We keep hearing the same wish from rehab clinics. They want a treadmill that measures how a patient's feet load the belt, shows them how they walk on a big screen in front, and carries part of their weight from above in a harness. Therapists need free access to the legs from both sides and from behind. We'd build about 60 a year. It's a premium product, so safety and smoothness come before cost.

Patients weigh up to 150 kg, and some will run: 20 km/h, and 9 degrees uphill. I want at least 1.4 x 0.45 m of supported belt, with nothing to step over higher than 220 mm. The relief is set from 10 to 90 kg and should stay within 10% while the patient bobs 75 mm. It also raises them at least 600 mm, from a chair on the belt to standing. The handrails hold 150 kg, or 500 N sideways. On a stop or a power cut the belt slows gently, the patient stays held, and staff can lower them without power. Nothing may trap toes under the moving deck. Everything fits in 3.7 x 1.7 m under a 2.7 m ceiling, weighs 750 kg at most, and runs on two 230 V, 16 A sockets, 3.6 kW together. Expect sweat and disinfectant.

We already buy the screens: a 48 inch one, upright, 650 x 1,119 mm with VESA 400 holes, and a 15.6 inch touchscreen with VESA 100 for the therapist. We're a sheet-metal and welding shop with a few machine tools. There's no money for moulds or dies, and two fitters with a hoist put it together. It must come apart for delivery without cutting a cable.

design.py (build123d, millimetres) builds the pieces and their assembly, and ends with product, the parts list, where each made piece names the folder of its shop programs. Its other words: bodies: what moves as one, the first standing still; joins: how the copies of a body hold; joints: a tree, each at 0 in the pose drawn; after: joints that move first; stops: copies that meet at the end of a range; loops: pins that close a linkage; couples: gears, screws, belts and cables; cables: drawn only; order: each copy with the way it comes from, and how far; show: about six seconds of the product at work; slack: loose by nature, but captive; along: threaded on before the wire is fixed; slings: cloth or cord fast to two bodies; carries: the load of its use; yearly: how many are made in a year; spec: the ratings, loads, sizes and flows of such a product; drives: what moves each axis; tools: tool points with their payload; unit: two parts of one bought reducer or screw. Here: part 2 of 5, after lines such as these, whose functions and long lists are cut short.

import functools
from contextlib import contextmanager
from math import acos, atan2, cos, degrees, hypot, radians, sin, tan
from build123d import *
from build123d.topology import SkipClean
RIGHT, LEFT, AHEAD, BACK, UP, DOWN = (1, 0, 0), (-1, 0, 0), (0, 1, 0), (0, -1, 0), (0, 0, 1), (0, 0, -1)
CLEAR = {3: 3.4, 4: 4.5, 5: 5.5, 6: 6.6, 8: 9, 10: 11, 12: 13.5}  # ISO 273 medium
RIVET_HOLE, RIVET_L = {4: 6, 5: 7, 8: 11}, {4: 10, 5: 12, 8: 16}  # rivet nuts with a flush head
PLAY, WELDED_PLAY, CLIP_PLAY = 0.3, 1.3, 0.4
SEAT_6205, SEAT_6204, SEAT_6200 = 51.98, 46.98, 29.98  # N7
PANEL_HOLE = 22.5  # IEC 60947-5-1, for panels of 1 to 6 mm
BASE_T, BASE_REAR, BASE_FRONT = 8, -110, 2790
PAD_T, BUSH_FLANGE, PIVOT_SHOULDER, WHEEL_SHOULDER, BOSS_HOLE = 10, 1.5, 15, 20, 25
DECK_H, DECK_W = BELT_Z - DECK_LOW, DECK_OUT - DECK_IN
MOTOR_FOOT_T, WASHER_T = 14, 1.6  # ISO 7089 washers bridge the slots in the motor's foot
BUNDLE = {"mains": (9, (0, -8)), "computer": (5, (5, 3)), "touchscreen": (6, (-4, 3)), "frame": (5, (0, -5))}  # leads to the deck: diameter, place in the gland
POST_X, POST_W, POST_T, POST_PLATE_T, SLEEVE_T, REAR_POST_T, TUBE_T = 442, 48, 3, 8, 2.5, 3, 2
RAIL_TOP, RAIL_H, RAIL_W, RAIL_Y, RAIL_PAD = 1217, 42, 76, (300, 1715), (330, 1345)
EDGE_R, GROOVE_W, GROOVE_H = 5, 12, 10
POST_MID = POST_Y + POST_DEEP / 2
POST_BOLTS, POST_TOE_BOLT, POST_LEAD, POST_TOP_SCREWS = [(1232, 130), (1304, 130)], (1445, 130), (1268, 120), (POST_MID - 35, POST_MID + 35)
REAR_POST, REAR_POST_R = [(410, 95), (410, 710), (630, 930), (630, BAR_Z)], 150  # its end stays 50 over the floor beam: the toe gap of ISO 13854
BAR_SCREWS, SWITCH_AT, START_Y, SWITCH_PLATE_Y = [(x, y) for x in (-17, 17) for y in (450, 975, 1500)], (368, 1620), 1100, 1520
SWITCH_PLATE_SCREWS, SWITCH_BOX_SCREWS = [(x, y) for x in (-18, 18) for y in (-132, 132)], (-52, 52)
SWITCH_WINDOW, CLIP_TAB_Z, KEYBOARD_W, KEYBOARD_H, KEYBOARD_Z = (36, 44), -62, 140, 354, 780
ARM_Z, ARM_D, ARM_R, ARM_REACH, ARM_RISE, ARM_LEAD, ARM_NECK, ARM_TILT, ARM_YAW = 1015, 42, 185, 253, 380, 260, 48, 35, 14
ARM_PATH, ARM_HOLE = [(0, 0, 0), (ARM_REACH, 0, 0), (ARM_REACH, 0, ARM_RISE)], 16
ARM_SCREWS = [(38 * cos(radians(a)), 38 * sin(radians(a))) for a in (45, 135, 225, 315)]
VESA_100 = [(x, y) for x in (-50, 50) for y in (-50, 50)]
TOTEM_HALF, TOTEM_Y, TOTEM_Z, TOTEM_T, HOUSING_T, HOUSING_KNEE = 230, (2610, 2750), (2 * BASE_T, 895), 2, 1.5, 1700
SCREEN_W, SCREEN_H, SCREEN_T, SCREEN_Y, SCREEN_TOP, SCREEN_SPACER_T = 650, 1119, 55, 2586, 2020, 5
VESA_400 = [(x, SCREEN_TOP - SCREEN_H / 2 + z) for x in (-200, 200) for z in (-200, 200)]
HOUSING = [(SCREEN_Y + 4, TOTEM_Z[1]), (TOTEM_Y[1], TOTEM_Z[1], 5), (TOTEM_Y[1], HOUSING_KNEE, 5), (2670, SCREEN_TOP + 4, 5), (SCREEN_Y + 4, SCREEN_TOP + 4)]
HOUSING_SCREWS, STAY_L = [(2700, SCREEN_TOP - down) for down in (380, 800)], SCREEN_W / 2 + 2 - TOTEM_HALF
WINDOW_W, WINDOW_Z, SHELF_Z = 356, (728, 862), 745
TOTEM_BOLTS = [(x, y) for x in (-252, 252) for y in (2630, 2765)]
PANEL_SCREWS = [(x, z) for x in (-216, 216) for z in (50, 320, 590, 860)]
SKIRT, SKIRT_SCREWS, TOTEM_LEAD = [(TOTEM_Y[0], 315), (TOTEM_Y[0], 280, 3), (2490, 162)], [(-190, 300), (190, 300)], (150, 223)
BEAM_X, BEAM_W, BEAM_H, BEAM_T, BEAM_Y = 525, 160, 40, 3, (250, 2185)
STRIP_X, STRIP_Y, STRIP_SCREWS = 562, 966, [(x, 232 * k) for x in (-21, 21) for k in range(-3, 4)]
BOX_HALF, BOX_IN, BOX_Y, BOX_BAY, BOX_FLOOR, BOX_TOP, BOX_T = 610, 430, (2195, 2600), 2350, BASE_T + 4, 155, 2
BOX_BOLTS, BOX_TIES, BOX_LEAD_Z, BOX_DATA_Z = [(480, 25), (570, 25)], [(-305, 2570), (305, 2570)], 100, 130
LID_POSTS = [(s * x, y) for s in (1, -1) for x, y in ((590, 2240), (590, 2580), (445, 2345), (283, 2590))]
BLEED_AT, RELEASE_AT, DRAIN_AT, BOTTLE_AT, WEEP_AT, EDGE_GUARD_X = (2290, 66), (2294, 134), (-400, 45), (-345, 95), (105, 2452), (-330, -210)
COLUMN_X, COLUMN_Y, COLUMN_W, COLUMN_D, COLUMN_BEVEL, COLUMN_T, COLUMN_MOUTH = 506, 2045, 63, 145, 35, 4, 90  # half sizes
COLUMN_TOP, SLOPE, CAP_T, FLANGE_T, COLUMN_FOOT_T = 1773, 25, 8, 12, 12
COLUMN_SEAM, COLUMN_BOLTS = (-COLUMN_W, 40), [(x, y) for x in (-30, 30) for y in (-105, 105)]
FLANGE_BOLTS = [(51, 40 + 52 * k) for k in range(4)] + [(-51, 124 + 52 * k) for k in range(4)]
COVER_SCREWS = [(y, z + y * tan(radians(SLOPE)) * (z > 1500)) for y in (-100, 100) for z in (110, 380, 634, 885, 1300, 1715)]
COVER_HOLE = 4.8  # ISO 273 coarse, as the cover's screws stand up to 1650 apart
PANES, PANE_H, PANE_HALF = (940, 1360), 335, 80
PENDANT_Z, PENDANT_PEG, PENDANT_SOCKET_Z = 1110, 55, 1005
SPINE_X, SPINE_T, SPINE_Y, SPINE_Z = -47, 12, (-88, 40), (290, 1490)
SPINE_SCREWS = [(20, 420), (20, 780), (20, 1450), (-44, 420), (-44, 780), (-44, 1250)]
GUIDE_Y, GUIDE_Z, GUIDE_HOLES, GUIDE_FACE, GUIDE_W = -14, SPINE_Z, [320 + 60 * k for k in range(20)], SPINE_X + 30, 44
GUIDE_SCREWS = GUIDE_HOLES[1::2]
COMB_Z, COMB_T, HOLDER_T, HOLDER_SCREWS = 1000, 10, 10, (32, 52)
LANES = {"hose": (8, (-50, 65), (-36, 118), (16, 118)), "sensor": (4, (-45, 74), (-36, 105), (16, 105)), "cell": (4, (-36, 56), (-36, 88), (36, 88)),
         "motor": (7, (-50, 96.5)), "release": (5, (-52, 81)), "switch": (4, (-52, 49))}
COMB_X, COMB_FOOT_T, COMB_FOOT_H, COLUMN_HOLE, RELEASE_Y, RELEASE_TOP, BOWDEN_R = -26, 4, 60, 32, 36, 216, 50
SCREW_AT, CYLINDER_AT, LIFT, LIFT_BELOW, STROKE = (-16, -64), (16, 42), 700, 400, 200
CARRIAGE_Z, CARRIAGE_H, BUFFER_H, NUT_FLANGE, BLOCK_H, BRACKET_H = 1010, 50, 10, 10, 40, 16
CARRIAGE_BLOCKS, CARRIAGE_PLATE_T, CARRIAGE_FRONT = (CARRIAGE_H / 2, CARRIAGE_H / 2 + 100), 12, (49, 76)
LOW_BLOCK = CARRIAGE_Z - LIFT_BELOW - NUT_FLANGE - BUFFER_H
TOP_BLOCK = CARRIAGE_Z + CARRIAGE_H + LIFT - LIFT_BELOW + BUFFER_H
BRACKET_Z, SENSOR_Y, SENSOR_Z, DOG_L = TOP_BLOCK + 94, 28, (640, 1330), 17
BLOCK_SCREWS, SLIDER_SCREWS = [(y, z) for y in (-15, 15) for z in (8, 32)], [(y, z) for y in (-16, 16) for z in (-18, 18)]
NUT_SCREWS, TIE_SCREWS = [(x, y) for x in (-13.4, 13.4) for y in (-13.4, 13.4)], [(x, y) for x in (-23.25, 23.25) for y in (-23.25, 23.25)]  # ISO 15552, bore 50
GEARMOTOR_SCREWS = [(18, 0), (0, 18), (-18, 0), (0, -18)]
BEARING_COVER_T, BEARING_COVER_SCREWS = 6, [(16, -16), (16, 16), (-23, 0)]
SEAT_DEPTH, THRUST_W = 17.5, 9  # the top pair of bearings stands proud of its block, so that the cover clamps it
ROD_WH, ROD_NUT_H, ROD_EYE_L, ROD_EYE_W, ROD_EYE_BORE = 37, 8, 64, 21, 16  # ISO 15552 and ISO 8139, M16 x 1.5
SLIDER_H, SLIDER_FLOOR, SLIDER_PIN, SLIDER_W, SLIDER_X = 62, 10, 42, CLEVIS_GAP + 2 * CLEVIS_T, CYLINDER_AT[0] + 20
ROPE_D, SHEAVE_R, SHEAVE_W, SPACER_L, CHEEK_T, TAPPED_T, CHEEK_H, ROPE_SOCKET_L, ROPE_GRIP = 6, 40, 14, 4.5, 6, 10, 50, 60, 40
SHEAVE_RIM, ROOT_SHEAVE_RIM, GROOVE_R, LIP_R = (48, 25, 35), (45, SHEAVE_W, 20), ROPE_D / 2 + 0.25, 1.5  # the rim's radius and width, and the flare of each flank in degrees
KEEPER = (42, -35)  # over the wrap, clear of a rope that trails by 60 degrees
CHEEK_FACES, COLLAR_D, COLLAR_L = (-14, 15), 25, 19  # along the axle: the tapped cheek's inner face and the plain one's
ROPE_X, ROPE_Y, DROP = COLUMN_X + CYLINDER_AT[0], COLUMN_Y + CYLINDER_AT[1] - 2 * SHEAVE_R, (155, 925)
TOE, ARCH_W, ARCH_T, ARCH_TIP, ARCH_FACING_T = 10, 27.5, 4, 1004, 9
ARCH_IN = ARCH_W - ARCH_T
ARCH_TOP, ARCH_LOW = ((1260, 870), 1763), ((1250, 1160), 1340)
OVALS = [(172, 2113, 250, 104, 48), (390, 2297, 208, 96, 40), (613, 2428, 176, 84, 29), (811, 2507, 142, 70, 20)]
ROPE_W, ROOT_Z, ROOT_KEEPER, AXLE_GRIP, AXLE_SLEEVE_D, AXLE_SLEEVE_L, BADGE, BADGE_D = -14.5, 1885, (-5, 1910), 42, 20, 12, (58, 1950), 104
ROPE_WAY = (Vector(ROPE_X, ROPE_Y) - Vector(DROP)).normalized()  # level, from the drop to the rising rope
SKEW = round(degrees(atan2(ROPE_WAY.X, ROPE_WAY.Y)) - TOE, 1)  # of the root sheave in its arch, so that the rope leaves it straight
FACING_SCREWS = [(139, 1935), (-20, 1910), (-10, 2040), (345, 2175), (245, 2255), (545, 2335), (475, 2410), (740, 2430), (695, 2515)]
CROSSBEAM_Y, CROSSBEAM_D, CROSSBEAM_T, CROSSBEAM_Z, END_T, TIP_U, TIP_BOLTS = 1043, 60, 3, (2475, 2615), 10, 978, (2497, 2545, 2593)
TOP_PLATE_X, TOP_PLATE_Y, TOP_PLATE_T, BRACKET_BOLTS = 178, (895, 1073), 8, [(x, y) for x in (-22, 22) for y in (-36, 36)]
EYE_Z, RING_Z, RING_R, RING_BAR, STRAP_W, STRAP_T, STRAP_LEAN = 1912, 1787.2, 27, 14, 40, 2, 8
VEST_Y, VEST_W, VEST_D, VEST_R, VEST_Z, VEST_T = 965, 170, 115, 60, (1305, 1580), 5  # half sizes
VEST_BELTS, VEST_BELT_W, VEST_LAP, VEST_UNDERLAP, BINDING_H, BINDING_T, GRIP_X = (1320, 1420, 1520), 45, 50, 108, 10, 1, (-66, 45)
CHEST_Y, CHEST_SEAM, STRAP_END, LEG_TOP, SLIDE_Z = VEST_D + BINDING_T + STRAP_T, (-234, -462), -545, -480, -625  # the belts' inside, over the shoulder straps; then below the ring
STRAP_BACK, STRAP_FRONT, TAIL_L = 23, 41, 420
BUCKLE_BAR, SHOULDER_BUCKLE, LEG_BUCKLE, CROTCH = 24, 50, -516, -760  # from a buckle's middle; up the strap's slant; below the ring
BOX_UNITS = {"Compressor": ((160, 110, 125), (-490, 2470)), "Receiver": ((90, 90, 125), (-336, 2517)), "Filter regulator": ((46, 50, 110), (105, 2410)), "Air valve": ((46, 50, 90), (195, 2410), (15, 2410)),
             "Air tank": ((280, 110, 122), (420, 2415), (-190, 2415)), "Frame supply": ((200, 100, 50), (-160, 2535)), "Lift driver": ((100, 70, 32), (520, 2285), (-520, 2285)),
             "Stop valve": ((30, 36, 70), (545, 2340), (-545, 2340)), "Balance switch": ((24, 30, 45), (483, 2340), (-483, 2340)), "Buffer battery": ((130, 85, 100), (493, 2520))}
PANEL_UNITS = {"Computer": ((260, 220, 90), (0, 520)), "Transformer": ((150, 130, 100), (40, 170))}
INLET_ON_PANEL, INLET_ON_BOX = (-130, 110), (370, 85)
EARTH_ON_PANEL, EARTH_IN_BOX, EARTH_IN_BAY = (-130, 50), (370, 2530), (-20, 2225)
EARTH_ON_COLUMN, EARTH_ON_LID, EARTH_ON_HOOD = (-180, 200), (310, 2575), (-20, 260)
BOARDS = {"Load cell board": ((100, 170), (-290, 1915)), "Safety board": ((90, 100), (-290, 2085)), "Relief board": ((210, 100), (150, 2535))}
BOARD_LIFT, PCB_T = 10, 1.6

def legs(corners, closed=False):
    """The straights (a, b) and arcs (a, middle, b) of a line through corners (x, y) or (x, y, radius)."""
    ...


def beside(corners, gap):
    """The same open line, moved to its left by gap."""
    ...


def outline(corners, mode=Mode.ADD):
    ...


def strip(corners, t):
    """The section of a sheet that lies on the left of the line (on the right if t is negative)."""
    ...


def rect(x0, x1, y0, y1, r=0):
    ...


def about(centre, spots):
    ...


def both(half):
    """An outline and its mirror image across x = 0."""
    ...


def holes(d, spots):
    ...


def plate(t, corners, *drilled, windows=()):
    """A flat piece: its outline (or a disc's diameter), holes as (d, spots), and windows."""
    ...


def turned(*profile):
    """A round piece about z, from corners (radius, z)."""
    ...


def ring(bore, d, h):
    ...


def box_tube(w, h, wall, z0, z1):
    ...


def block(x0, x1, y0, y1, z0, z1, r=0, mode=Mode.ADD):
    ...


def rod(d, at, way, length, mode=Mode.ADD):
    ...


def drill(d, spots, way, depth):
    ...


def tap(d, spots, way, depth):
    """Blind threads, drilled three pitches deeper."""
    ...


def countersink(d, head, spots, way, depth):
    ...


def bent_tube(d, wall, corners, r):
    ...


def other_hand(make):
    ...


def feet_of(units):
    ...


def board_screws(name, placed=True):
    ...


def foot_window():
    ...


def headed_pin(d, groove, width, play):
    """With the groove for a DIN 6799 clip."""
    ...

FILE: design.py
def make_rail_bar():
    with BuildPart() as part:
        block(-28, 28, 400, 1690, 0, 8, 5)
        drill(16, [(0, POST_MID, 0)], UP, 8)
        countersink(CLEAR[8], 18, [(0, y, 8) for y in (REAR_POST[-1][0], *POST_TOP_SCREWS)], DOWN, 8)
        countersink(CLEAR[5], 10, [(*spot, 0) for spot in BAR_SCREWS], UP, 8)
    return part.part


def rail_outline():
    x0, x1 = POST_X - RAIL_W / 2, POST_X + RAIL_W / 2
    return [(x0, RAIL_Y[0], 14), (x1, RAIL_Y[0], 14), (x1, RAIL_Y[1], 50), (RAIL_PAD[0], RAIL_Y[1], 14), (RAIL_PAD[0], RAIL_PAD[1], 12), (x0, RAIL_PAD[1] - 45, 12)]


def rail_grooves(start_button):
    """Middle lines of the cable grooves in a handrail's underside"""
    return [[(SWITCH_AT[0] + 12, POST_MID), (POST_X + 2, POST_MID)]] + [[(POST_X, POST_MID), (POST_X, START_Y)]] * start_button


def handrail(start_button):
    with BuildPart() as part:
        with BuildSketch():
            outline(rail_outline())
        extrude(amount=RAIL_H)
        fillet(part.edges().group_by(Axis.Z)[0] + part.edges().group_by(Axis.Z)[-1], EDGE_R)
        with BuildSketch():
            for a, b in rail_grooves(start_button):
                SlotCenterPoint((Vector(a) + Vector(b)) / 2, b, GROOVE_W)
        extrude(amount=GROOVE_H, mode=Mode.SUBTRACT)
        with BuildSketch():
            with Locations(SWITCH_AT):
                RectangleRounded(*SWITCH_WINDOW, 8.5)  # room for the switch's nut and contacts, so that it clamps the plate alone
        extrude(amount=RAIL_H, mode=Mode.SUBTRACT)
        drill(3.5, [(POST_X + x, y, 0) for x, y in BAR_SCREWS], UP, 30)
        drill(2.8, [(SWITCH_AT[0], SWITCH_AT[1] + y, 0) for y in SWITCH_BOX_SCREWS], UP, 18)
        drill(2.1, [(*spot, RAIL_H) for spot in about((SWITCH_AT[0], SWITCH_PLATE_Y), SWITCH_PLATE_SCREWS)], DOWN, 16)
        if start_button:
            drill(19, [(POST_X, START_Y, 0)], UP, RAIL_H)
    return part.part


def make_handrail_right():
    return handrail(True)


def make_handrail_left():
    return other_hand(lambda: handrail(False))


def make_switch_plate():
    with BuildPart() as part:
        block(-26, 26, -140, 140, 0, 2, 5)
        drill(PANEL_HOLE, [(0, SWITCH_AT[1] - SWITCH_PLATE_Y, 0)], UP, 2)
        drill(14, [(x, -112, 0) for x in (-11, 11)], UP, 2)
        countersink(CLEAR[3], 6, [(*spot, 2) for spot in SWITCH_PLATE_SCREWS], DOWN, 2)
    return part.part


def make_switch_box():
    """Open side up; it covers the switch and the groove's mouth. The lanyard's clip is parked on the tab under it."""
    with BuildPart() as part:
        block(-30, 44, -42, 42, -50, 0, 8)
        block(-12, 12, -60, 60, -4, 0, 6)
        block(-1, 1, -10, 10, CLIP_TAB_Z, -49)
        block(-27.5, 41.5, -39.5, 39.5, -47.5, 0, 5.5, Mode.SUBTRACT)
        countersink(CLEAR[4], 8, [(0, y, -4) for y in SWITCH_BOX_SCREWS], UP, 4)
    return part.part


def make_keyboard_cradle():
    half = KEYBOARD_W / 2 + 1
    with BuildPart() as part:  # it bears the keyboard, which magnets keep against the post
        with BuildSketch():
            strip([(-half, 30), (-half, 0, 2), (half, 0, 2), (half, 30)], -2)
        extrude(amount=18)
    return part.part


def make_touchscreen_arm():
    with BuildPart() as part:
        add(bent_tube(ARM_D, TUBE_T, ARM_PATH, ARM_R))
        drill(ARM_HOLE, [(ARM_REACH, 0, ARM_LEAD)], BACK, ARM_D)
    return part.part


def make_arm_flange():
    return plate(6, 100, (CLEAR[6], ARM_SCREWS), (24, [(0, 0)]))


def make_blanking_disc():
    return plate(2, 100, (CLEAR[6], ARM_SCREWS))


def vesa_face():
    """The underside of the touchscreen plate's slope, about the middle of the screen."""
    t = radians(ARM_TILT)
    return Plane((0, -ARM_NECK - 78 * sin(t), -78 * cos(t)), x_dir=RIGHT, z_dir=(0, -cos(t), sin(t)))


def make_touchscreen_plate():
    low = vesa_face().from_local_coords((0, -62))
    with BuildPart() as part:
        with BuildSketch(Plane.YZ):
            strip([(low.Y, low.Z), (-ARM_NECK, 0, 4), (28, 0)], 4)
        extrude(amount=62, both=True)
        drill(CLEAR[4], [vesa_face().from_local_coords(spot) for spot in VESA_100], vesa_face().z_dir, 4)  # VESA 100
    return part.part


# ---------------------------------------------------------------- screen column

def make_screen_column():
    h, (y0, y1) = TOTEM_HALF, TOTEM_Y
    with BuildPart() as part:
        with BuildSketch(Plane.XY.offset(TOTEM_Z[0])):
            strip([(28 - h, y1), (-h, y1, 5), (-h, y0, 5), (h, y0, 5), (h, y1, 5), (h - 28, y1)], TOTEM_T)
        extrude(amount=TOTEM_Z[1] - TOTEM_Z[0])
        with BuildSketch(Plane.XZ.offset(-y0)):
            outline(rect(-WINDOW_W / 2, WINDOW_W / 2, *WINDOW_Z, 45))
        extrude(amount=-TOTEM_T, mode=Mode.SUBTRACT)
        drill(RIVET_HOLE[4], [(x, y0, z) for x, z in SKIRT_SCREWS], AHEAD, TOTEM_T)
        drill(36, [(TOTEM_LEAD[0], y0, TOTEM_LEAD[1])], AHEAD, TOTEM_T)
        drill(CLEAR[4], [(EARTH_ON_COLUMN[0], y0, EARTH_ON_COLUMN[1])], AHEAD, TOTEM_T)
        drill(RIVET_HOLE[4], [(x, y1, z) for x, z in PANEL_SCREWS], BACK, TOTEM_T)
    return part.part


def make_screen_column_foot():
    return plate(BASE_T, rect(-270, 270, TOTEM_Y[0] - 6, BASE_FRONT - 5, 8), (CLEAR[8], TOTEM_BOLTS), windows=[foot_window()])


def make_camera_shelf():
    return plate(3, rect(TOTEM_T - TOTEM_HALF, TOTEM_HALF - TOTEM_T, 0, 90, 4), (CLEAR[6], [(0, 42)]))


def make_screen_housing():
    with BuildPart() as part:
        with BuildSketch(Plane.YZ):
            strip(HOUSING, HOUSING_T)
        extrude(amount=SCREEN_W / 2 + 2, both=True)
        drill(CLEAR[8], [(x, TOTEM_Y[1], z) for x, z in VESA_400], BACK, HOUSING_T)  # VESA 400
        drill(40, [(0, 2715, TOTEM_Z[1])], UP, HOUSING_T)
        with BuildSketch(Plane.XZ.offset(-TOTEM_Y[1])):
            with Locations((0, 990), (0, HOUSING_KNEE - 100)), GridLocations(150, 16, 2, 3):
                SlotOverall(120, 6)  # vents
        extrude(amount=HOUSING_T, mode=Mode.SUBTRACT)
    return part.part


def make_housing_rib():
    """It stands over the column's side wall"""
    y, z = TOTEM_Y[1] - HOUSING_T, TOTEM_Z[1] + HOUSING_T
    return plate(TOTEM_T, [(SCREEN_Y + SCREEN_T + 4, z), (y, z, 4), (y, HOUSING_KNEE - 10), (y - 60, HOUSING_KNEE - 10)])


def make_housing_side():
    return plate(HOUSING_T, HOUSING, (CLEAR[4], HOUSING_SCREWS))


def make_housing_stay():
    with BuildPart() as part:  # it steadies the housing's thin side against the rib
        rod(10, (0, 0, 0), UP, STAY_L)
        tap(4, [(0, 0, STAY_L)], DOWN, 10)
    return part.part


def make_screen_spacer():
    return ring(20 - 2 * SCREEN_SPACER_T, 20, TOTEM_Y[1] - HOUSING_T - SCREEN_Y - SCREEN_T)


def make_camera_bezel():
    w, (z0, z1) = WINDOW_W / 2, WINDOW_Z
    return plate(1.5, [(-w - 12, z0 - 28, 40), (w + 12, z0 - 28, 40), (w + 12, z1 + 12, 57), (-w - 12, z1 + 12, 57)], windows=[rect(-w, w, z0, z1, 45)])


def inlet_window(at):
    return rect(at[0] - 16, at[0] + 16, at[1] - 32, at[1] + 32, 2)


def inlet_screws(at=(0, 0)):
    return about(at, [(-23, 0), (23, 0)])


def make_back_panel():
    vents = [rect(x - 60, x + 60, z - 3, z + 3, 2.9) for x in (-80, 80) for z in (*range(290, 360, 16), *range(670, 720, 16))]
    return plate(3, rect(2 - TOTEM_HALF, TOTEM_HALF - 2, TOTEM_Z[0] + 4, TOTEM_Z[1] - 5, 5), (CLEAR[4], [*PANEL_SCREWS, *feet_of(PANEL_UNITS), EARTH_ON_PANEL]),
                 (RIVET_HOLE[4], inlet_screws(INLET_ON_PANEL)), windows=[inlet_window(INLET_ON_PANEL), *vents])


def skirt_hole():
    (y0, z0, _), (y1, z1) = SKIRT[1:]
    return Vector(TOTEM_LEAD[0], (y0 + y1) / 2, (z0 + z1) / 2), Vector(0, z1 - z0, y0 - y1).normalized()


def make_skirt():
    with BuildPart() as part:
        with BuildSketch(Plane.YZ):
            strip([SKIRT[0], (*SKIRT[1][:2], 5), SKIRT[2]], -TOTEM_T)
        extrude(amount=TOTEM_HALF - 5, both=True)
        drill(CLEAR[4], [(x, TOTEM_Y[0], z) for x, z in SKIRT_SCREWS], BACK, TOTEM_T)
        drill(50, [skirt_hole()[0]], skirt_hole()[1], TOTEM_T)
    return part.part


# ---------------------------------------------------------------- floor beams and air box

def make_floor_beam_right():
    """Along z, which is the frame's y; y is down."""
    bolts = about((COLUMN_X - BEAM_X, COLUMN_Y), COLUMN_BOLTS)
    with BuildPart() as part:
        box_tube(BEAM_W, BEAM_H, BEAM_T, *BEAM_Y)
        drill(CLEAR[12], [(x, -BEAM_H / 2, y) for x, y in bolts], AHEAD, BEAM_T)
        drill(22, [(x, BEAM_H / 2, y) for x, y in bolts], BACK, BEAM_T)
        drill(14, [(COLUMN_X - BEAM_X, -BEAM_H / 2, y) for _, y in bolts[:2]], AHEAD, BEAM_T)  # plug welds on the bolt bars
        drill(RIVET_HOLE[4], [(x, -BEAM_H / 2, y) for x, y in about((STRIP_X - BEAM_X, STRIP_Y), STRIP_SCREWS)], AHEAD, BEAM_T)
    return part.part


def make_floor_beam_left():
    return other_hand(make_floor_beam_right)


def make_bolt_bar():
    """Inside the beam, it takes the column's bolts out to both side walls"""
    half = BEAM_W / 2 - 2 * BEAM_T - 1
    return plate(10, rect(-half, half, -25, 25, 3), (CLEAR[12], [(COLUMN_X - BEAM_X + x, 0) for x, _ in COLUMN_BOLTS[::2]]))


def make_beam_cap():
    return plate(3, rect(-BEAM_W / 2, BEAM_W / 2, 0, BEAM_H, 2 * BEAM_T))


def make_beam_end():
    return plate(10, rect(-BEAM_W / 2, BEAM_W / 2, 0, BEAM_H, 2 * BEAM_T), (8, [(x - BEAM_X, z) for x, z in BOX_BOLTS]))


def make_floor_strip():
    return plate(2, rect(-35, 35, -720, 720, 3), (CLEAR[4], STRIP_SCREWS))


def box_plan():
    return both([(BOX_IN, BOX_BAY, 4), (BOX_IN, BOX_Y[0]), (BOX_HALF, BOX_Y[0], 12), (BOX_HALF, BOX_Y[1], 12)])


def make_box_floor():
    return plate(BOX_FLOOR - BASE_T, box_plan(), (CLEAR[8], [*BOX_TIES, WEEP_AT]), (4, [*feet_of(BOX_UNITS), EARTH_IN_BOX]), (3, board_screws("Relief board")))


def make_box_lid():
    return plate(BOX_T, box_plan(), (CLEAR[5], LID_POSTS), (CLEAR[4], [EARTH_ON_LID]))


def box_side(release):
    with BuildPart() as part:
        with BuildSketch(Plane.XY.offset(BOX_FLOOR)):
            strip([(BOX_IN, BOX_Y[0]), (BOX_HALF, BOX_Y[0], 12), (BOX_HALF, BOX_Y[1], 12), (BOX_IN, BOX_Y[1])], BOX_T)
        extrude(amount=BOX_TOP - BOX_FLOOR)
        drill(CLEAR[8], [(x, BOX_Y[0], z) for x, z in BOX_BOLTS], AHEAD, BOX_T)
        drill(36, [(COLUMN_X, BOX_Y[0], BOX_LEAD_Z)], AHEAD, BOX_T)
        drill(PANEL_HOLE, [(BOX_HALF, *spot) for spot in [BLEED_AT] + [RELEASE_AT] * release], LEFT, BOX_T)
        with BuildSketch(Plane.YZ.offset(BOX_HALF)):
            with Locations((2470, 90)), GridLocations(0, 14, 1, 4):
                SlotOverall(120, 6)
        extrude(amount=-BOX_T, mode=Mode.SUBTRACT)
    return part.part


def make_box_side_right():
    return box_side(True)


def make_box_side_left():
    return other_hand(lambda: box_side(False))


def make_box_front():
    return plate(BOX_T, rect(-BOX_IN, BOX_IN, BOX_FLOOR, BOX_TOP), (RIVET_HOLE[4], inlet_screws(INLET_ON_BOX)), (PANEL_HOLE, [DRAIN_AT, BOTTLE_AT]), windows=[inlet_window(INLET_ON_BOX)])


def make_box_rear():
    with BuildPart() as part:
        with BuildSketch(Plane.XY.offset(BOX_FLOOR)):
            strip(both([(-BOX_IN, BOX_Y[0] + BOX_T), (-BOX_IN, BOX_BAY, 4)]), BOX_T)
        extrude(amount=BOX_TOP - BOX_FLOOR)
        drill(16, [(0, BOX_BAY, BOX_DATA_Z)], AHEAD, BOX_T)
    return part.part


def make_lid_post():
    with BuildPart() as part:
        rod(12, (0, 0, 0), UP, BOX_TOP - BOX_FLOOR)
        tap(5, [(0, 0, BOX_TOP - BOX_FLOOR)], DOWN, 12)
    return part.part


# ---------------------------------------------------------------- columns

def column_top(y):
    return COLUMN_TOP + (y + COLUMN_D) * tan(radians(SLOPE))


def column_line():
    """The column's outside, from one lip of its open side round to the other."""
    w, d, b = COLUMN_W, COLUMN_D, COLUMN_BEVEL
    half = [(w, COLUMN_MOUTH), (w, d - b, 9), (w - b, d, 9), (b - w, d, 9), (-w, d - b, 9)]
    return half + [(c[0], -c[1], *c[2:]) for c in half[::-1]]


def column_shell(line):
    """A folded sheet. Its top follows the slope on the flats and is level round each bend."""
    outer, inner = legs(line), legs(beside(line, COLUMN_T))
    level = [column_top(line[0][1]), *[column_top(min(p.Y for p in o + i)) for o, i in zip(outer[1::2], inner[1::2])], column_top(line[-1][1])]
    for k, (o, i) in enumerate(zip(outer, inner)):
        if len(o) == 2:
            side = Wire.make_polygon([(p.X, p.Y, z) for p, z in ((o[0], BEAM_H), (o[1], BEAM_H), (o[1], level[k // 2 + 1]), (o[0], level[k // 2]))])
            extrude(Face(side), amount=COLUMN_T, dir=(i[0] - o[0]).normalized())
        else:
            bend = Wire([Edge.make_three_point_arc(*o), Edge.make_line(o[2], i[2]), Edge.make_three_point_arc(*i), Edge.make_line(i[0], o[0])])
            extrude(Plane.XY.offset(BEAM_H) * Face(bend), amount=level[k // 2 + 1] - BEAM_H, dir=UP)


def pendant_socket():
    """On the right column's inner rear bevel: z looks outward, y up."""
    return Plane((COLUMN_BEVEL / 2 - COLUMN_W, COLUMN_BEVEL / 2 - COLUMN_D, PENDANT_SOCKET_Z), x_dir=(1, -1, 0), z_dir=(-1, -1, 0))


def column_rear(pendant):
    with BuildPart() as part:
        column_shell([COLUMN_SEAM, *column_line()[5:]])
        drill(4, [(COLUMN_W, y, z) for y, z in COVER_SCREWS if y < 0], LEFT, COLUMN_T)
        drill(CLEAR[6], [(-COLUMN_W, y, z) for y, z in SPINE_SCREWS], RIGHT, COLUMN_T)
        if pendant:
            drill(PANEL_HOLE, [pendant_socket().origin], -pendant_socket().z_dir, COLUMN_T)
            drill(5, [(0, -COLUMN_D, PENDANT_Z + PENDANT_PEG)], AHEAD, COLUMN_T)  # the pendant hangs on a screw's head
    return part.part


def make_column_right():
    return column_rear(True)


def make_column_left():
    return other_hand(lambda: column_rear(False))


def make_column_front_right():
    with BuildPart() as part:  # its seam with the column is welded and ground flush
        column_shell([*column_line()[:5], COLUMN_SEAM])
        drill(4, [(COLUMN_W, y, z) for y, z in COVER_SCREWS if y > 0], LEFT, COLUMN_T)
        drill(COLUMN_HOLE, [(0, COLUMN_D, BOX_LEAD_Z)], BACK, COLUMN_T)
    return part.part


def make_column_front_left():
    return other_hand(make_column_front_right)


def make_column_foot():
    return plate(COLUMN_FOOT_T, beside(column_line(), COLUMN_T + 0.1)[1:-1], (12, COLUMN_BOLTS))


def snap_mouth(d, spot, edge):
    """A lead is pressed in from the side, with its plug on, through a mouth that narrows to 0.8 of it."""
    x, y = spot
    return [(x, y - 0.4 * d), (edge, y - d / 2), (edge, y + d / 2), (x, y + 0.4 * d)]


def make_cable_comb():
    """Glued by its broad foot into the column's front, it grips each moving lead twice, on its way up and at the top of its hanging loop"""
    front, wall = beside(column_line(), COLUMN_T)[3:5]
    start, bevel, grips = (wall[0], COLUMN_SEAM[1] + 3), (front[0] - 7, front[1] - 7), [(d, spots[:2]) for d, *spots in LANES.values()]
    with BuildPart() as part:
        add(plate(COMB_T, [start, (COMB_X, start[1], 2), (COMB_X, bevel[1] - 8, 4), bevel, wall], *grips, windows=[snap_mouth(d, spot, COMB_X + 1) for d, spots in grips for spot in spots]))
        with BuildSketch(Plane.XY.offset(COMB_T / 2)):
            strip([start, wall, bevel], -COMB_FOOT_T)
        extrude(amount=COMB_FOOT_H / 2, both=True)
    return part.part


def flange_outline():
    w, b, length = COLUMN_W + 2, COLUMN_BEVEL, 2 * COLUMN_D / cos(radians(SLOPE))
    return both([(w - b, -2, 5), (w, b + 2, 5), (w, length - b - 2, 5), (w - b, length + 2, 5)])


def make_column_cap():
    return plate(CAP_T, flange_outline(), (8, FLANGE_BOLTS), (30, [(CYLINDER_AT[0], round((ROPE_Y - COLUMN_Y + COLUMN_D) / cos(radians(SLOPE))) + 2)]))


def pane(z, grow=0, r=8):
    y, rise = PANE_HALF + grow, (PANE_HALF + grow) * tan(radians(SLOPE - 4))
    return [(-y, z - rise - grow, r), (y, z + rise - grow, r), (y, z + PANE_H + rise + grow, r), (-y, z + PANE_H - rise + grow, r)]


def make_column_cover():
    y = COLUMN_D - COLUMN_BEVEL - 3
    return plate(2, [(-y, BEAM_H + 3, 2), (y, BEAM_H + 3, 2), (y, column_top(y) - 4, 2), (-y, column_top(-y) - 4, 2)], (COVER_HOLE, COVER_SCREWS), windows=[pane(z) for z in PANES])


def make_column_pane():
    return plate(3, pane(0, 8))


# ---------------------------------------------------------------- lift cassette

def spine_holes():
    """Countersunk from behind, for both bearing blocks and the motor bracket."""
    return [(SCREW_AT[1] + y, z0 + z) for z0 in (LOW_BLOCK - BLOCK_H, TOP_BLOCK) for y, z in BLOCK_SCREWS] + [(SCREW_AT[1] + y, BRACKET_Z + BRACKET_H / 2) for y in (-15, 15)]


def sensor_screws():
    return [(SENSOR_Y, z + dz) for z in SENSOR_Z for dz in (-10, 10)]


def make_spine_right():
    with BuildPart() as part:
        with BuildSketch(Plane.YZ):
            outline(rect(*SPINE_Y, *SPINE_Z, 4))
            holes(6, SPINE_SCREWS)
            holes(5, [(GUIDE_Y, z) for z in GUIDE_SCREWS])
            holes(4, sensor_screws())
        extrude(amount=-SPINE_T)
        countersink(CLEAR[6], 13.5, [(-SPINE_T, y, z) for y, z in spine_holes()], RIGHT, SPINE_T)
    return part.part


def make_spine_left():
    return other_hand(make_spine_right)


def make_bearing_block():
    back = SPINE_X - SCREW_AT[0]
    with BuildPart() as part:
        block(back, 22, -22, 22, 0, BLOCK_H)
        drill(20, [(0, 0, 0)], UP, BLOCK_H)
        countersink(SEAT_6200, 31, [(0, 0, BLOCK_H)], DOWN, SEAT_DEPTH)  # a 6200 below, two 7200 above
        tap(6, [(back, y, z) for y, z in BLOCK_SCREWS], RIGHT, 14)
        tap(4, [(*spot, BLOCK_H) for spot in BEARING_COVER_SCREWS], DOWN, 10)
    return part.part


def make_bearing_cover():
    """It clamps the outer rings of the two 7200 B in the top block, against the ball screw's upward thrust"""
    return plate(BEARING_COVER_T, rect(-29, 22, -22, 22, 3), (25, [(0, 0)]), (CLEAR[4], BEARING_COVER_SCREWS))


def make_motor_bracket():
    back = SPINE_X - SCREW_AT[0]
    with BuildPart() as part:
        block(back, 24, -23, 23, 0, BRACKET_H)
        countersink(22, 23, [(0, 0, BRACKET_H)], DOWN, BRACKET_H)
        drill(CLEAR[4], [(*spot, 0) for spot in GEARMOTOR_SCREWS], UP, BRACKET_H)
        tap(6, [(back, y, BRACKET_H / 2) for y in (-15, 15)], RIGHT, 14)
    return part.part


def carriage_outline():
    x, y = CARRIAGE_FRONT
    return [(-38, -86, 4), (6, -86, 4), (6, 10, 8.5), (x, 10, 4), (x, y, 4), (GUIDE_FACE, y, 4), (GUIDE_FACE, -45, 8.5), (-38, -45, 4)]


def holder_screws(x):
    return [(x, y, HOLDER_T / 2) for y in HOLDER_SCREWS]


def make_carriage_right():
    spots = [(y + GUIDE_Y, z + CARRIAGE_H / 2) for y, z in SLIDER_SCREWS]
    with BuildPart() as part:
        with BuildSketch():
            outline(carriage_outline())
            holes(18, [SCREW_AT])
            holes(40.1, [CYLINDER_AT])
            holes(CLEAR[8], about(CYLINDER_AT, TIE_SCREWS))
        extrude(amount=CARRIAGE_H)
        drill(28.1, [(*SCREW_AT, 0)], UP, 33)
        tap(5, [(*spot, 0) for spot in about(SCREW_AT, NUT_SCREWS)], UP, 12)
        block(GUIDE_FACE, GUIDE_FACE + CARRIAGE_PLATE_T, GUIDE_Y - GUIDE_W / 2, GUIDE_Y + GUIDE_W / 2, 0, CARRIAGE_H, mode=Mode.SUBTRACT)  # the carriage plate's slot
        drill(CLEAR[5], [(GUIDE_FACE, y, z) for y, z in spots], RIGHT, 20)
        drill(10, [(GUIDE_FACE + CARRIAGE_PLATE_T + 6, y, z) for y, z in spots], RIGHT, 20)
        tap(4, holder_screws(CARRIAGE_FRONT[0]), LEFT, 10)
        tap(6, [(GUIDE_FACE, SENSOR_Y, CARRIAGE_H / 2)], RIGHT, 9)
    return part.part


def make_carriage_left():
    return other_hand(make_carriage_right)


def make_carriage_plate():
    """Keyed in the carriage's slot, it hands the couple between rope and ball nut to two guide blocks: 3.2 kN on each at the lift's peak force."""
    half = GUIDE_W / 2 - 0.02
    return plate(CARRIAGE_PLATE_T, rect(-half, half, 0, CARRIAGE_BLOCKS[1] + CARRIAGE_H / 2, 2), (CLEAR[5], [(y, z0 + z) for z0 in CARRIAGE_BLOCKS for y, z in SLIDER_SCREWS]))


def lead_holder(x, reach, *leads):
    """Screwed to the face x, it reaches out into the column's front and grips the moving ends of the leads' loops."""
    grips = [(LANES[name][0], LANES[name][3:]) for name in leads]
    with BuildPart() as part:
        add(plate(HOLDER_T, [(x, HOLDER_SCREWS[0] - 7), (x + 6, HOLDER_SCREWS[0] - 7, 2), *reach], *grips, windows=[snap_mouth(d, spot, spot[0] - 9) for d, (spot,) in grips]))
        drill(CLEAR[4], holder_screws(x), RIGHT, 6)
    return part.part


def make_carriage_holder():
    x, y = CARRIAGE_FRONT
    return lead_holder(x, [(x + 6, 96, 6), (25, 126, 6), (8, 126, 4), (8, 97, 4), (26, 97, 6), (x, y + 2, 4)], "hose", "sensor")

def make_slider_holder():
    return lead_holder(SLIDER_X, [(SLIDER_X + 6, 94, 4), (SLIDER_X - 6, 94, 4), (SLIDER_X - 6, 78, 4), (SLIDER_X, 70, 4)], "cell")


def slider_outline():
    y, w = CYLINDER_AT[1], SLIDER_W / 2
    return [(GUIDE_FACE, GUIDE_Y - 22, 2), (GUIDE_FACE + 12, GUIDE_Y - 22, 2), (GUIDE_FACE + 12, y - w, 8.5), (SLIDER_X, y - w, 4), (SLIDER_X, y + w, 4), (GUIDE_FACE, y + w, 4)]


def make_slider_right():
    """A clevis for the ISO 8139 rod eye. It guides the piston rod's end and carries the rope cell."""
    (x, y), half = CYLINDER_AT, (ROD_EYE_W + 1) / 2
    with BuildPart() as part:
        with BuildSketch():
            outline(slider_outline())
            holes(CLEAR[10], [CYLINDER_AT])
        extrude(amount=SLIDER_H)
        block(GUIDE_FACE, SLIDER_X, y - half, y + half, SLIDER_FLOOR, SLIDER_H, mode=Mode.SUBTRACT)
        drill(ROD_EYE_BORE, [(x, y - SLIDER_W / 2, SLIDER_PIN)], AHEAD, SLIDER_W)
        drill(CLEAR[5], [(GUIDE_FACE, GUIDE_Y + dy, CARRIAGE_H / 2 + dz) for dy, dz in SLIDER_SCREWS], RIGHT, 12)
        tap(4, holder_screws(SLIDER_X), LEFT, 10)
    return part.part


def make_slider_left():
    return other_hand(make_slider_right)


def make_slider_pin():
    return headed_pin(ROD_EYE_BORE - 0.06, 12, 1.4, CLIP_PLAY)


def make_buffer():
    return plate(BUFFER_H, 28, (18, [(0, 0)]))


# ---------------------------------------------------------------- sheaves, arches and crossbeam

def rope_groove(r, width, flare):
    """A rim's corners (radius, z): a round root between flared flanks, with rounded lips."""
    apex = SHEAVE_R - ROPE_D / 2 + GROOVE_R - GROOVE_R / sin(radians(flare))
    w, lip = width / 2, (r - apex) * tan(radians(flare))
    return [(r - 0.5, -w), (r, 0.5 - w), (r, -lip, LIP_R), (apex, 0, GROOVE_R), (r, lip, LIP_R), (r, w - 0.5), (r - 0.5, w)]


def bearing_seat(top, bottom):
    """A sheave's bore for its 6204, from the open side to the shoulder."""
    seat, w = SEAT_6204 / 2, SHEAVE_W / 2
    return [(seat + 0.5, top), (seat, top - 0.5), (seat, -w), (21, -w), (21, bottom)]


def make_sheave():
    """Its groove takes a rope that leans 12 degrees aside, as the patient sways. Its 6204 bears 6.5 kN at rest; the foot sheave, wrapped half round, takes 3 kN at the lift's rated force"""
    w = SHEAVE_RIM[1] / 2
    return turned(*rope_groove(*SHEAVE_RIM), *bearing_seat(w, -w))


def make_root_sheave():
    """Narrow, to go into the arch: its rope never leans"""
    w = SHEAVE_W / 2
    return turned((26.5, -w - 2.5), (27, -w - 2), (27, -w), *rope_groove(*ROOT_SHEAVE_RIM), *bearing_seat(w, -w - 2.5))


def make_sheave_bush():
    """Pressed into the bearing, 20 k5, it goes in with the sheave, 2.5 narrower than the cheeks' gap"""
    w, r = SHEAVE_W / 2, 10.004
    return turned((5.1, CHEEK_FACES[0]), (COLLAR_D / 2, CHEEK_FACES[0]), (COLLAR_D / 2, -w), (r, -w), (r, w - 0.8), (r - 0.5, w - 0.3), (5.1, w - 0.3))


def make_sheave_collar():
    return ring(10.2, COLLAR_D, COLLAR_L)  # it slides through the plain cheek and takes up that play


def make_spacer():
    return ring(10.2, 15.5, SPACER_L)


def root_axle():
    """The right root sheave's middle: z inward along its axle, y level toward the rising rope."""
    return Plane(Vector(ROPE_X, ROPE_Y, ROOT_Z) - ROPE_WAY * SHEAVE_R, x_dir=UP, z_dir=(-ROPE_WAY.Y, ROPE_WAY.X, 0))


def axle_at(w):
    """Where the root axle meets the arch's plane w: how far along the axle, and (u, z)."""
    middle = arch_plane().to_local_coords(root_axle().origin)
    along = (w - middle.Z) / cos(radians(SKEW))
    return round(along, 1), (round(middle.X - along * sin(radians(SKEW)), 1), ROOT_Z)


def axle_boss_length():
    return round(-axle_at(-ARCH_W)[0] - SHEAVE_W / 2 - 0.1, 1)


def make_axle_boss():
    with BuildPart() as part:
        add(ring(10, COLLAR_D, 20))
        split(bisect_by=Plane((0, 0, axle_boss_length()), z_dir=(0, -sin(radians(SKEW)), -cos(radians(SKEW)))))
    return part.part


def make_axle_sleeve():
    return ring(AXLE_SLEEVE_D - 2 * TUBE_T, AXLE_SLEEVE_D, AXLE_SLEEVE_L)


def make_keeper_pin():
    return plate(2 * ARCH_IN, 8)  # keeps the rope in the root sheave


def make_long_spacer():
    return ring(10.2, 15.6, AXLE_GRIP + CHEEK_FACES[0])  # it slides through the axle sleeve


def sheave_cheek(t, axle, keeper):
    x, y = KEEPER
    return plate(t, [(-31, -CHEEK_H), (31, -CHEEK_H), (x + 11, y - 11, 9), (x + 11, y + 9, 9), (37, -6, 12), (77, 42, 11), (-47, 42, 8), (-31, -8, 50)], (axle, [(0, 0)]), (keeper, [KEEPER]))


def make_sheave_cheek():
    return sheave_cheek(CHEEK_T, COLLAR_D + 0.5, 10.5)


def make_tapped_cheek():
    return sheave_cheek(TAPPED_T, 10, 6)


def make_bracket_base():
    return plate(TOP_PLATE_T, rect(-34, 34, -46, 46, 6), (CLEAR[8], BRACKET_BOLTS))


def arch_plane():
    """The right arch's middle: x is u, y is up, z is w."""
    inward = Vector(-cos(radians(TOE)), sin(radians(TOE)), 0)
    return Plane(Vector(ROPE_X, ROPE_Y, 0) - inward * ROPE_W, x_dir=(-sin(radians(TOE)), -cos(radians(TOE)), 0), z_dir=inward)


def arch_y(u, w):
    return arch_plane().from_local_coords((u, 0, w)).Y


def arch_u(y, w):
    return (arch_y(0, w) - y) / cos(radians(TOE))


def root_z(u, w):
    return column_top(arch_y(u, w) - COLUMN_Y) + (CAP_T + FLANGE_T) / cos(radians(SLOPE))


def band(inset=0):
    with Locations(ARCH_TOP[0]):
        Circle(ARCH_TOP[1] - inset)
    with Locations(ARCH_LOW[0]):
        Circle(ARCH_LOW[1] + inset, mode=Mode.SUBTRACT)


def ovals(grow=0):
    for u, z, length, width, angle in OVALS:
        with Locations((u, z)):
            Ellipse(length / 2 + grow, width / 2 + grow, rotation=angle, mode=Mode.SUBTRACT)


def arch_side(w, tip):
    band()
    outline([(-300, root_z(-300, w)), (300, root_z(300, w)), (tip, 2000), (tip, 2700), (-300, 2700)], Mode.INTERSECT)
    ovals()


def make_arch_outer_plate():
    with BuildPart() as part:
        with BuildSketch():
            arch_side(-ARCH_IN, ARCH_TIP)
            holes(COLLAR_D + 1.2, [axle_at(ARCH_T / 2 - ARCH_W)[1]])
            holes(4, FACING_SCREWS)
            holes(CLEAR[10], [(TIP_U, z) for z in TIP_BOLTS])
        extrude(amount=ARCH_T)
    return part.part


def make_arch_inner_plate():
    with BuildPart() as part:
        with BuildSketch():
            arch_side(ARCH_W, arch_u(CROSSBEAM_Y + CROSSBEAM_D / 2, ARCH_IN))
            holes(AXLE_SLEEVE_D + 1.2, [axle_at(ARCH_W - ARCH_T / 2)[1]])
            holes(70, [(BADGE[0], BADGE[1] + 10)])
            outline([(245, 2005), (208, 2048, 6), (372, 2150), (372, 2080)], Mode.SUBTRACT)  # the rope leaves here
        extrude(amount=ARCH_T)
    return part.part


def arch_strip(centre, r):
    """Rolled between radius r and r + thickness, from the root flange to the crossbeam."""
    def spot(radius, a):
        return centre[0] + radius * cos(radians(a)), centre[1] + radius * sin(radians(a))
    root = max(a / 20 for a in range(2000, 3400) if all(z > root_z(u, ARCH_IN) for u, z in (spot(r, a / 20), spot(r + ARCH_T, a / 20))))
    tip = degrees(acos((arch_u(CROSSBEAM_Y + CROSSBEAM_D / 2, -ARCH_IN) - 0.5 - centre[0]) / r))
    section = Plane((*spot(r + ARCH_T / 2, tip), 0), x_dir=(cos(radians(tip)), sin(radians(tip)), 0), z_dir=(-sin(radians(tip)), cos(radians(tip)), 0)) * Face.make_rect(ARCH_T, 2 * ARCH_IN)
    revolve(section, Axis((*centre, 0), UP), root - tip)


def make_arch_top_strip():
    with BuildPart() as part:
        arch_strip(ARCH_TOP[0], ARCH_TOP[1] - ARCH_T)
    return part.part


def arch_low_strip(hand):
    (u, z), r = ARCH_LOW
    with BuildPart() as part:
        arch_strip((u, z), r)
        notch = Plane((u + r * cos(radians(134)), z + r * sin(radians(134)), hand * ARCH_IN), x_dir=(cos(radians(134)), sin(radians(134)), 0), z_dir=(-sin(radians(134)), cos(radians(134)), 0))
        revolve(notch * Face.make_rect(20, 28), Axis((u, z, 0), UP), 5, mode=Mode.SUBTRACT)  # the rope leaves here
    return part.part


def make_arch_low_strip_right():
    return arch_low_strip(1)


def make_arch_low_strip_left():
    return arch_low_strip(-1)


def make_arch_flange():
    def on_flange(u, w):
        p = arch_plane().from_local_coords((u, 0, w))
        return p.X - COLUMN_X, (p.Y - COLUMN_Y + COLUMN_D + (CAP_T + FLANGE_T) * sin(radians(SLOPE))) / cos(radians(SLOPE)), 4
    return plate(FLANGE_T, flange_outline(), (CLEAR[8], FLANGE_BOLTS), windows=[[on_flange(u, w) for u, w in ((-110, -24.6), (58, -24.6), (58, 24.6), (-110, 24.6))]])


def make_arch_facing():
    with BuildPart() as part:
        with BuildSketch() as sketch:
            band(1)
            outline([(-230, 2070), (175, 1745), (ARCH_TIP, 1745), (ARCH_TIP, 2700), (-230, 2700)], Mode.INTERSECT)
            fillet(sketch.vertices().sort_by(Axis.Y)[:2], 108)
            ovals(2)
            holes(BADGE_D, [BADGE])
            holes(CLEAR[4], FACING_SCREWS)
            holes(18, [(TIP_U, z) for z in TIP_BOLTS])
        extrude(amount=ARCH_FACING_T)
    return part.part


def make_badge():
    return plate(2, BADGE_D - 1)


def top_sheave():
    """The middle of the right top sheave."""
    return Vector(*DROP, CROSSBEAM_Z[1] - TOP_PLATE_T - CHEEK_H) + ROPE_WAY * SHEAVE_R


def top_bracket():
    """The underside of the right top sheave's bracket base."""
    return Plane(top_sheave() + Vector(UP) * CHEEK_H, x_dir=-ROPE_WAY, z_dir=UP)


def rope_run():
    """Where the right rope leaves the root sheave and meets the top one, and its angle of rise."""
    top, root = top_sheave(), root_axle().origin
    rise = atan2(top.Z - root.Z, hypot(top.X - root.X, top.Y - root.Y))
    spoke = (Vector(UP) * cos(rise) + ROPE_WAY * sin(rise)) * SHEAVE_R
    return root + spoke, top + spoke, rise


def crossbeam_half():
    return arch_plane().from_local_coords((arch_u(CROSSBEAM_Y, END_T - ARCH_IN), 0, END_T - ARCH_IN)).X


def make_crossbeam():
    """Along z, which is the frame's x; x is ahead, y up."""
    half, mid, (a, b, _) = crossbeam_half(), sum(CROSSBEAM_Z) / 2, rope_run()
    with BuildPart() as part:
        box_tube(CROSSBEAM_D, CROSSBEAM_Z[1] - CROSSBEAM_Z[0], CROSSBEAM_T, -half - 10, half + 10)
        for s in (1, -1):
            split(bisect_by=Plane((0, 0, s * half), z_dir=(sin(radians(TOE)), 0, -s * cos(radians(TOE)))))
            for wall in (1, -1):
                p = a + (b - a) * ((CROSSBEAM_Y + wall * CROSSBEAM_D / 2 - a.Y) / (b.Y - a.Y))
                drill(36, [(wall * CROSSBEAM_D / 2, round(p.Z - mid), s * round(p.X))], (-wall, 0, 0), CROSSBEAM_T)
    return part.part


def make_crossbeam_end():
    return plate(END_T, rect(TIP_U - 28, TIP_U + 29, *CROSSBEAM_Z, 6), (10, [(TIP_U, z) for z in TIP_BOLTS]))


def make_pulley_plate():
    bolts = [top_bracket().from_local_coords(spot) for spot in BRACKET_BOLTS]
    return plate(TOP_PLATE_T, rect(-72, 72, *TOP_PLATE_Y, 4), (8, [(p.X - TOP_PLATE_X, p.Y) for p in bolts]))


# ---------------------------------------------------------------- harness

def vest_line():
    """The vest's outside, from the end of its outer flap round the back to the right of the chest."""
    w, d, r = VEST_W, VEST_D, VEST_R
    return [(VEST_LAP, d), (-w, d, r), (-w, -d, r), (w, -d, r), (w, d, r)]


def girdle(corners, t, height):
    with BuildPart() as part:
        with BuildSketch():
            strip(corners, t)
        extrude(amount=height)
    return part.part


def webbing(corners, t, width):
    with BuildPart() as part:
        with BuildSketch(Plane.YZ):
            strip(corners, t)
        extrude(amount=width / 2, both=True)
    return part.part


def round_bar(buckle, angle, side, *tail):
    """Webbing that comes from one side of a buckle, goes round that side's bar and lies back on itself. tail: more corners, (from the buckle's middle, outward)."""
    way = Vector(1, 0).rotate(Axis.Z, angle)
    eye = [(BUCKLE_BAR - 5, 0, 4), (BUCKLE_BAR - 5, 10.2, 4), (BUCKLE_BAR + 5, 10.2, 4), (BUCKLE_BAR + 13, 4.2, 4)]
    return [(buckle[0] + side * u * way.X - n * way.Y, buckle[1] + side * u * way.Y + n * way.X, *r) for u, n, *r in (*eye, *tail)]


def make_vest():
    under = VEST_D - VEST_T - 1
    return girdle([*vest_line(), (VEST_LAP + 35, VEST_D, 20), (VEST_LAP + 15, under, 20), (-VEST_UNDERLAP, under)], VEST_T, VEST_Z[1] - VEST_Z[0])


def make_vest_binding():
    return girdle([*vest_line(), (VEST_LAP + 40, VEST_D)], -BINDING_T, BINDING_H)


def make_vest_belt():
    """Sewn to the vest's back only, it slides over the shoulder straps. It is bar-tacked round its buckle and reeved through the tongue's adjuster."""
    w, d, r, chest = VEST_W, VEST_D, VEST_R, (0, CHEST_Y)
    half = [(w - 14, CHEST_Y, 20), (w, d - 40, 40), (w, -d, r)]
    tail = beside([(0, CHEST_Y), *[(-x, y, radius) for x, y, radius in half[:2]], (-w, r - d)], -4.2)[1:]
    return girdle([*round_bar(chest, 0, 1, (BUCKLE_BAR + 40, 4.2))[::-1], *both(half), *round_bar(chest, 0, -1), *tail], STRAP_T, VEST_BELT_W)


def make_grip_strip():
    return plate(STRAP_T, rect(*GRIP_X, -12.5, 12.5, 1))  # hook and loop tape, for the belt's tail


def strap_line():
    """The straps' inside, about the middle of their ring: up the back, round the ring and down the chest, where they step over the bindings and lie on the vest between them."""
    a, b, r = radians(STRAP_BACK), radians(STRAP_FRONT), 3.1
    off = r / sin((a + b) / 2)
    y, z = off * sin((a - b) / 2), off * cos((a - b) / 2) - RING_BAR
    back, front = VEST_Y - VEST_D - STRAP_T - DROP[1], VEST_Y + VEST_D + BINDING_T - DROP[1]
    seam = [(front, CHEST_SEAM[0] + 10, 20), *[(front - BINDING_T, end, 20) for end in CHEST_SEAM], (front, CHEST_SEAM[1] - 10, 20)]
    return [(back, LEG_BUCKLE), (back, z - (y - back) / tan(a), 30), (y, z, r), (front, z - (front - y) / tan(b), 10), *seam, (front, STRAP_END)]


def shoulder_buckle():
    """Its middle and its slant."""
    y, z, _ = strap_line()[1]
    return (y + SHOULDER_BUCKLE * sin(radians(STRAP_BACK)), z + SHOULDER_BUCKLE * cos(radians(STRAP_BACK))), 90 - STRAP_BACK


def make_back_strap():
    """Sewn over the three belts, with a sewn eye at each end: the shoulder's buckle above, the leg's below."""
    line = strap_line()
    y, z, r = beside(line, 4.2)[1]
    return webbing([*round_bar(line[0], 90, 1, (BUCKLE_BAR + 73, 4.2))[::-1], line[1], *round_bar(*shoulder_buckle(), -1), (y, z, r), (y, z - 60)], STRAP_T, STRAP_W)


def make_shoulder_strap():
    """Sewn to the vest's flap under the belts, it goes through the ring and the tongue's adjuster."""
    line, half, fold = strap_line(), STRAP_W / 2, 16
    y, z, r = beside(line, fold)[1]
    reeved = round_bar(*shoulder_buckle(), 1, (BUCKLE_BAR + 32, 4.2, 4), (BUCKLE_BAR + 32, fold, 4))
    with BuildPart() as part:
        add(webbing([(y, z - 20), (y, z, r), *reeved[::-1], *line[2:]], STRAP_T, STRAP_W))
        with BuildSketch(Plane.XZ.offset(-y)):
            x, low = TAIL_L * sin(radians(STRAP_LEAN)), z - 20 - TAIL_L * cos(radians(STRAP_LEAN))
            outline([(-half, z - 20), (half, z - 20), (x + half, low), (x - half, low)])
        extrude(amount=STRAP_T)
    return part.part


def make_shoulder_strap_left():
    return other_hand(make_shoulder_strap)


def make_shoulder_pad():
    return plate(VEST_T, rect(-36, 36, -70, 70, 20))


def leg_line(top):
    """A leg strap's inside: down from the chest, and under the crotch."""
    (back, _), *_, (front, _) = strap_line()
    return [(front + STRAP_T, top), (front + STRAP_T, CROTCH, 105), (back, CROTCH, 105)]


def make_leg_strap():
    """Sewn to the shoulder strap's end, and reeved through the tongue's adjuster behind."""
    return webbing([*leg_line(LEG_TOP), *round_bar(strap_line()[0], 90, -1, (BUCKLE_BAR + 130, 4.2))], STRAP_T, STRAP_W)


def make_leg_pad():
    line = leg_line(CROTCH + 120)
    return webbing([*line, (line[-1][0], CROTCH + 120)], -VEST_T, 76)


# ---------------------------------------------------------------- circuit boards

def bare_board(name):
    (w, h), _ = BOARDS[name]
    return plate(PCB_T, rect(-w / 2, w / 2, -h / 2, h / 2), (3.2, board_screws(name, False)))


def make_load_cell_board():
    return bare_board("Load cell board")


def make_safety_board():
    return bare_board("Safety board")


def make_relief_board():
    return bare_board("Relief board")


# ---------------------------------------------------------------- bought: fasteners and bearings

SCREW_KINDS = {"Cap screw": "ISO4762", "Button screw": "ISO7380", "Countersunk screw": "ISO10642", "Wood screw": "WOOD", "Hexagon bolt": "ISO4017"}
CAP_HEAD = {3: (5.5, 2.5), 4: (7, 3), 5: (8.5, 4), 6: (10, 5), 8: (13, 6), 10: (16, 8), 12: (18, 10)}  # head, key


@functools.cache
def make_screw(kind, d, length):
    r, (head, key) = d / 2, CAP_HEAD[d]
    if kind == "Hexagon bolt":
        with BuildPart() as part:
            add(hexagon(head, 5.3, r))
            rod(d, (0, 0, 5.3), DOWN, length + 5.3)
        return part.part
    tip = [(0, -length), (r - 0.5, -length), (r, 0.5 - length)]
    profile = {"Cap screw": [*tip, (r, 0), (head / 2, 0), (head / 2, 0.9 * d), (head / 2 - 0.1 * d, d), (0, d)],
               "Button screw": [*tip, (r, 0), (0.95 * d, 0), (0.95 * d, 0.1 * d), (0.75 * d, 0.35 * d), (0.4 * d, 0.55 * d), (0, 0.55 * d)],
               "Countersunk screw": [*tip, (r, -0.62 * d), (1.12 * d, 0), (0, 0)],
               "Wood screw": [(0, -length), (0.15, -length), (r, 1.2 * d - length), (r, -r), (d, 0), (0, 0)]}[kind]
    top, key = profile[-1][1], key if kind == "Cap screw" else 0.6 * d if kind == "Button screw" else d / 2
    recess = Plane.XY.offset(top) * RegularPolygon(key / 2, 6, major_radius=False)
    with BuildPart() as part:
        add(turned(*profile))
        extrude(recess, amount=-0.35 * d, mode=Mode.SUBTRACT)
    return part.part


def make_washer_screw_m4x6():
    """Its captive washer keeps its tip off the base plate, which lies under the box floor."""
    screw = make_screw("Cap screw", 4, 6)
    with BuildPart() as part:
        add(plate(0.8, 9))
        with Locations((0, 0, 0.8)):
            add(screw)
    return part.part


def hexagon(af, h, bore):
    with BuildPart() as part:
        with BuildSketch():
            RegularPolygon(af / 2, 6, major_radius=False)
            holes(bore, [(0, 0)])
        extrude(amount=h)
    return part.part


NUTS = {"Nut M4": ("ISO4032 M4", 7, 3.2, 4), "Thin nut M8": ("ISO4035 M8", 13, 4, 8), "Thin nut M12": ("ISO4035 M12", 18, 6, 12), "Thin nut M16": ("ISO4035 M16x1.5", 24, 8, 16)}


def make_rivet_nut(d):
    """Its flush head on z = 0."""
    return turned((d / 2, 0), (RIVET_HOLE[d] / 2, 0), (RIVET_HOLE[d] / 2, -RIVET_L[d]), (d / 2, -RIVET_L[d]))


def make_lock_nut():
    return hexagon(16, 9, 10)


def make_switch_nut():
    return hexagon(27, 5, 22)


def make_board_spacer():
    with BuildPart() as part:
        add(hexagon(5.5, BOARD_LIFT, 3))
        rod(3, (0, 0, -4), UP, 7)
    return part.part


def make_earth_lug():
    return ring(4.3, 9, 2)


def make_keeper_sleeve():
    return ring(6.2, 10, CHEEK_FACES[1] + CHEEK_T - CHEEK_FACES[0])


def grommet(d, length, bores):
    """Rubber in a hole of diameter d: its flange lies on z = 0, its barb behind the wall."""
    r = d / 2
    with BuildPart() as part:
        add(turned((0, -length), (r - 0.2, -length), (r + 0.3, 1.5 - length), (r + 0.1, 1.5 - length), (r + 0.1, 0), (r + 2, 0), (r + 2, 1.5, 1), (0, 1.5)))
        for bore, spot in bores:
            drill(bore, [(*spot, -length)], UP, length + 1.5)
    return part.part


def make_cable_bush(d, length):
    return grommet(d, length, [(d - 1.4, (0, 0))])


def make_mains_gland():
    return grommet(20, DECK_W + 2, [(BUNDLE["mains"][0], (0, 0))])


def make_signal_gland():
    return grommet(20, DECK_W + 2, [BUNDLE[name] for name in ("computer", "touchscreen", "frame")])


def make_screen_column_gland():
    return grommet(36, TOTEM_T + 2, [BUNDLE[name] for name in ("computer", "touchscreen", "mains")])


def make_box_gland():
    return grommet(16, BOX_T + 2, [(BUNDLE["frame"][0], (0, 0))])


def make_tube_plug():
    r, bore = POST_W / 2, POST_W / 2 - REAR_POST_T
    return turned((0, -3), (r, -3, 2), (r, 0), (bore + 0.5, 0), (bore + 0.5, 10), (bore - 0.5, 12), (bore - 3, 12), (bore - 3, 0), (0, 0))


def make_washer_m8():
    return ring(8.4, 16, WASHER_T)  # ISO 7089


def make_end_washer():
    return ring(8.4, 30, 3)


def shoulder_bolt(length):
    with BuildPart() as part:  # ISO 7379
        add(turned((0, 11), (11, 11), (12, 10), (12, 0), (7.99, 0), (7.99, -length), (6, -length), (6, -length - 17), (5, -length - 18), (0, -length - 18)))
        with BuildSketch(Plane.XY.offset(11)):
            RegularPolygon(4, 6, major_radius=False)
        extrude(amount=-6, mode=Mode.SUBTRACT)
    return part.part


def make_pivot_bolt():
    return shoulder_bolt(PIVOT_SHOULDER)


def make_wheel_bolt():
    return shoulder_bolt(WHEEL_SHOULDER)


def make_pivot_bush():
    return turned((8.04, -BUSH_FLANGE), (14, -BUSH_FLANGE), (14, 0), (10.02, 0), (10.02, PAD_T), (8.04, PAD_T))


def make_wheel_bush():
    return ring(16.08, 18.04, 15)


def clip(bore, d, t, gap):
    return plate(t, d, (bore, [(0, 0)]), windows=[rect(0, d, -gap / 2, gap / 2)])


def make_e_clip():
    return clip(9, 18.5, 1.1, 7.6)


def make_slider_clip():
    return clip(12, 23, 1.3, 10.2)


def make_circlip():
    return clip(23.9, 30, 1.2, 3)


def make_roller_bearing_inner():
    return ring(25, 33.6, 15)


def make_roller_bearing_outer():
    return ring(33.8, 52, 15)
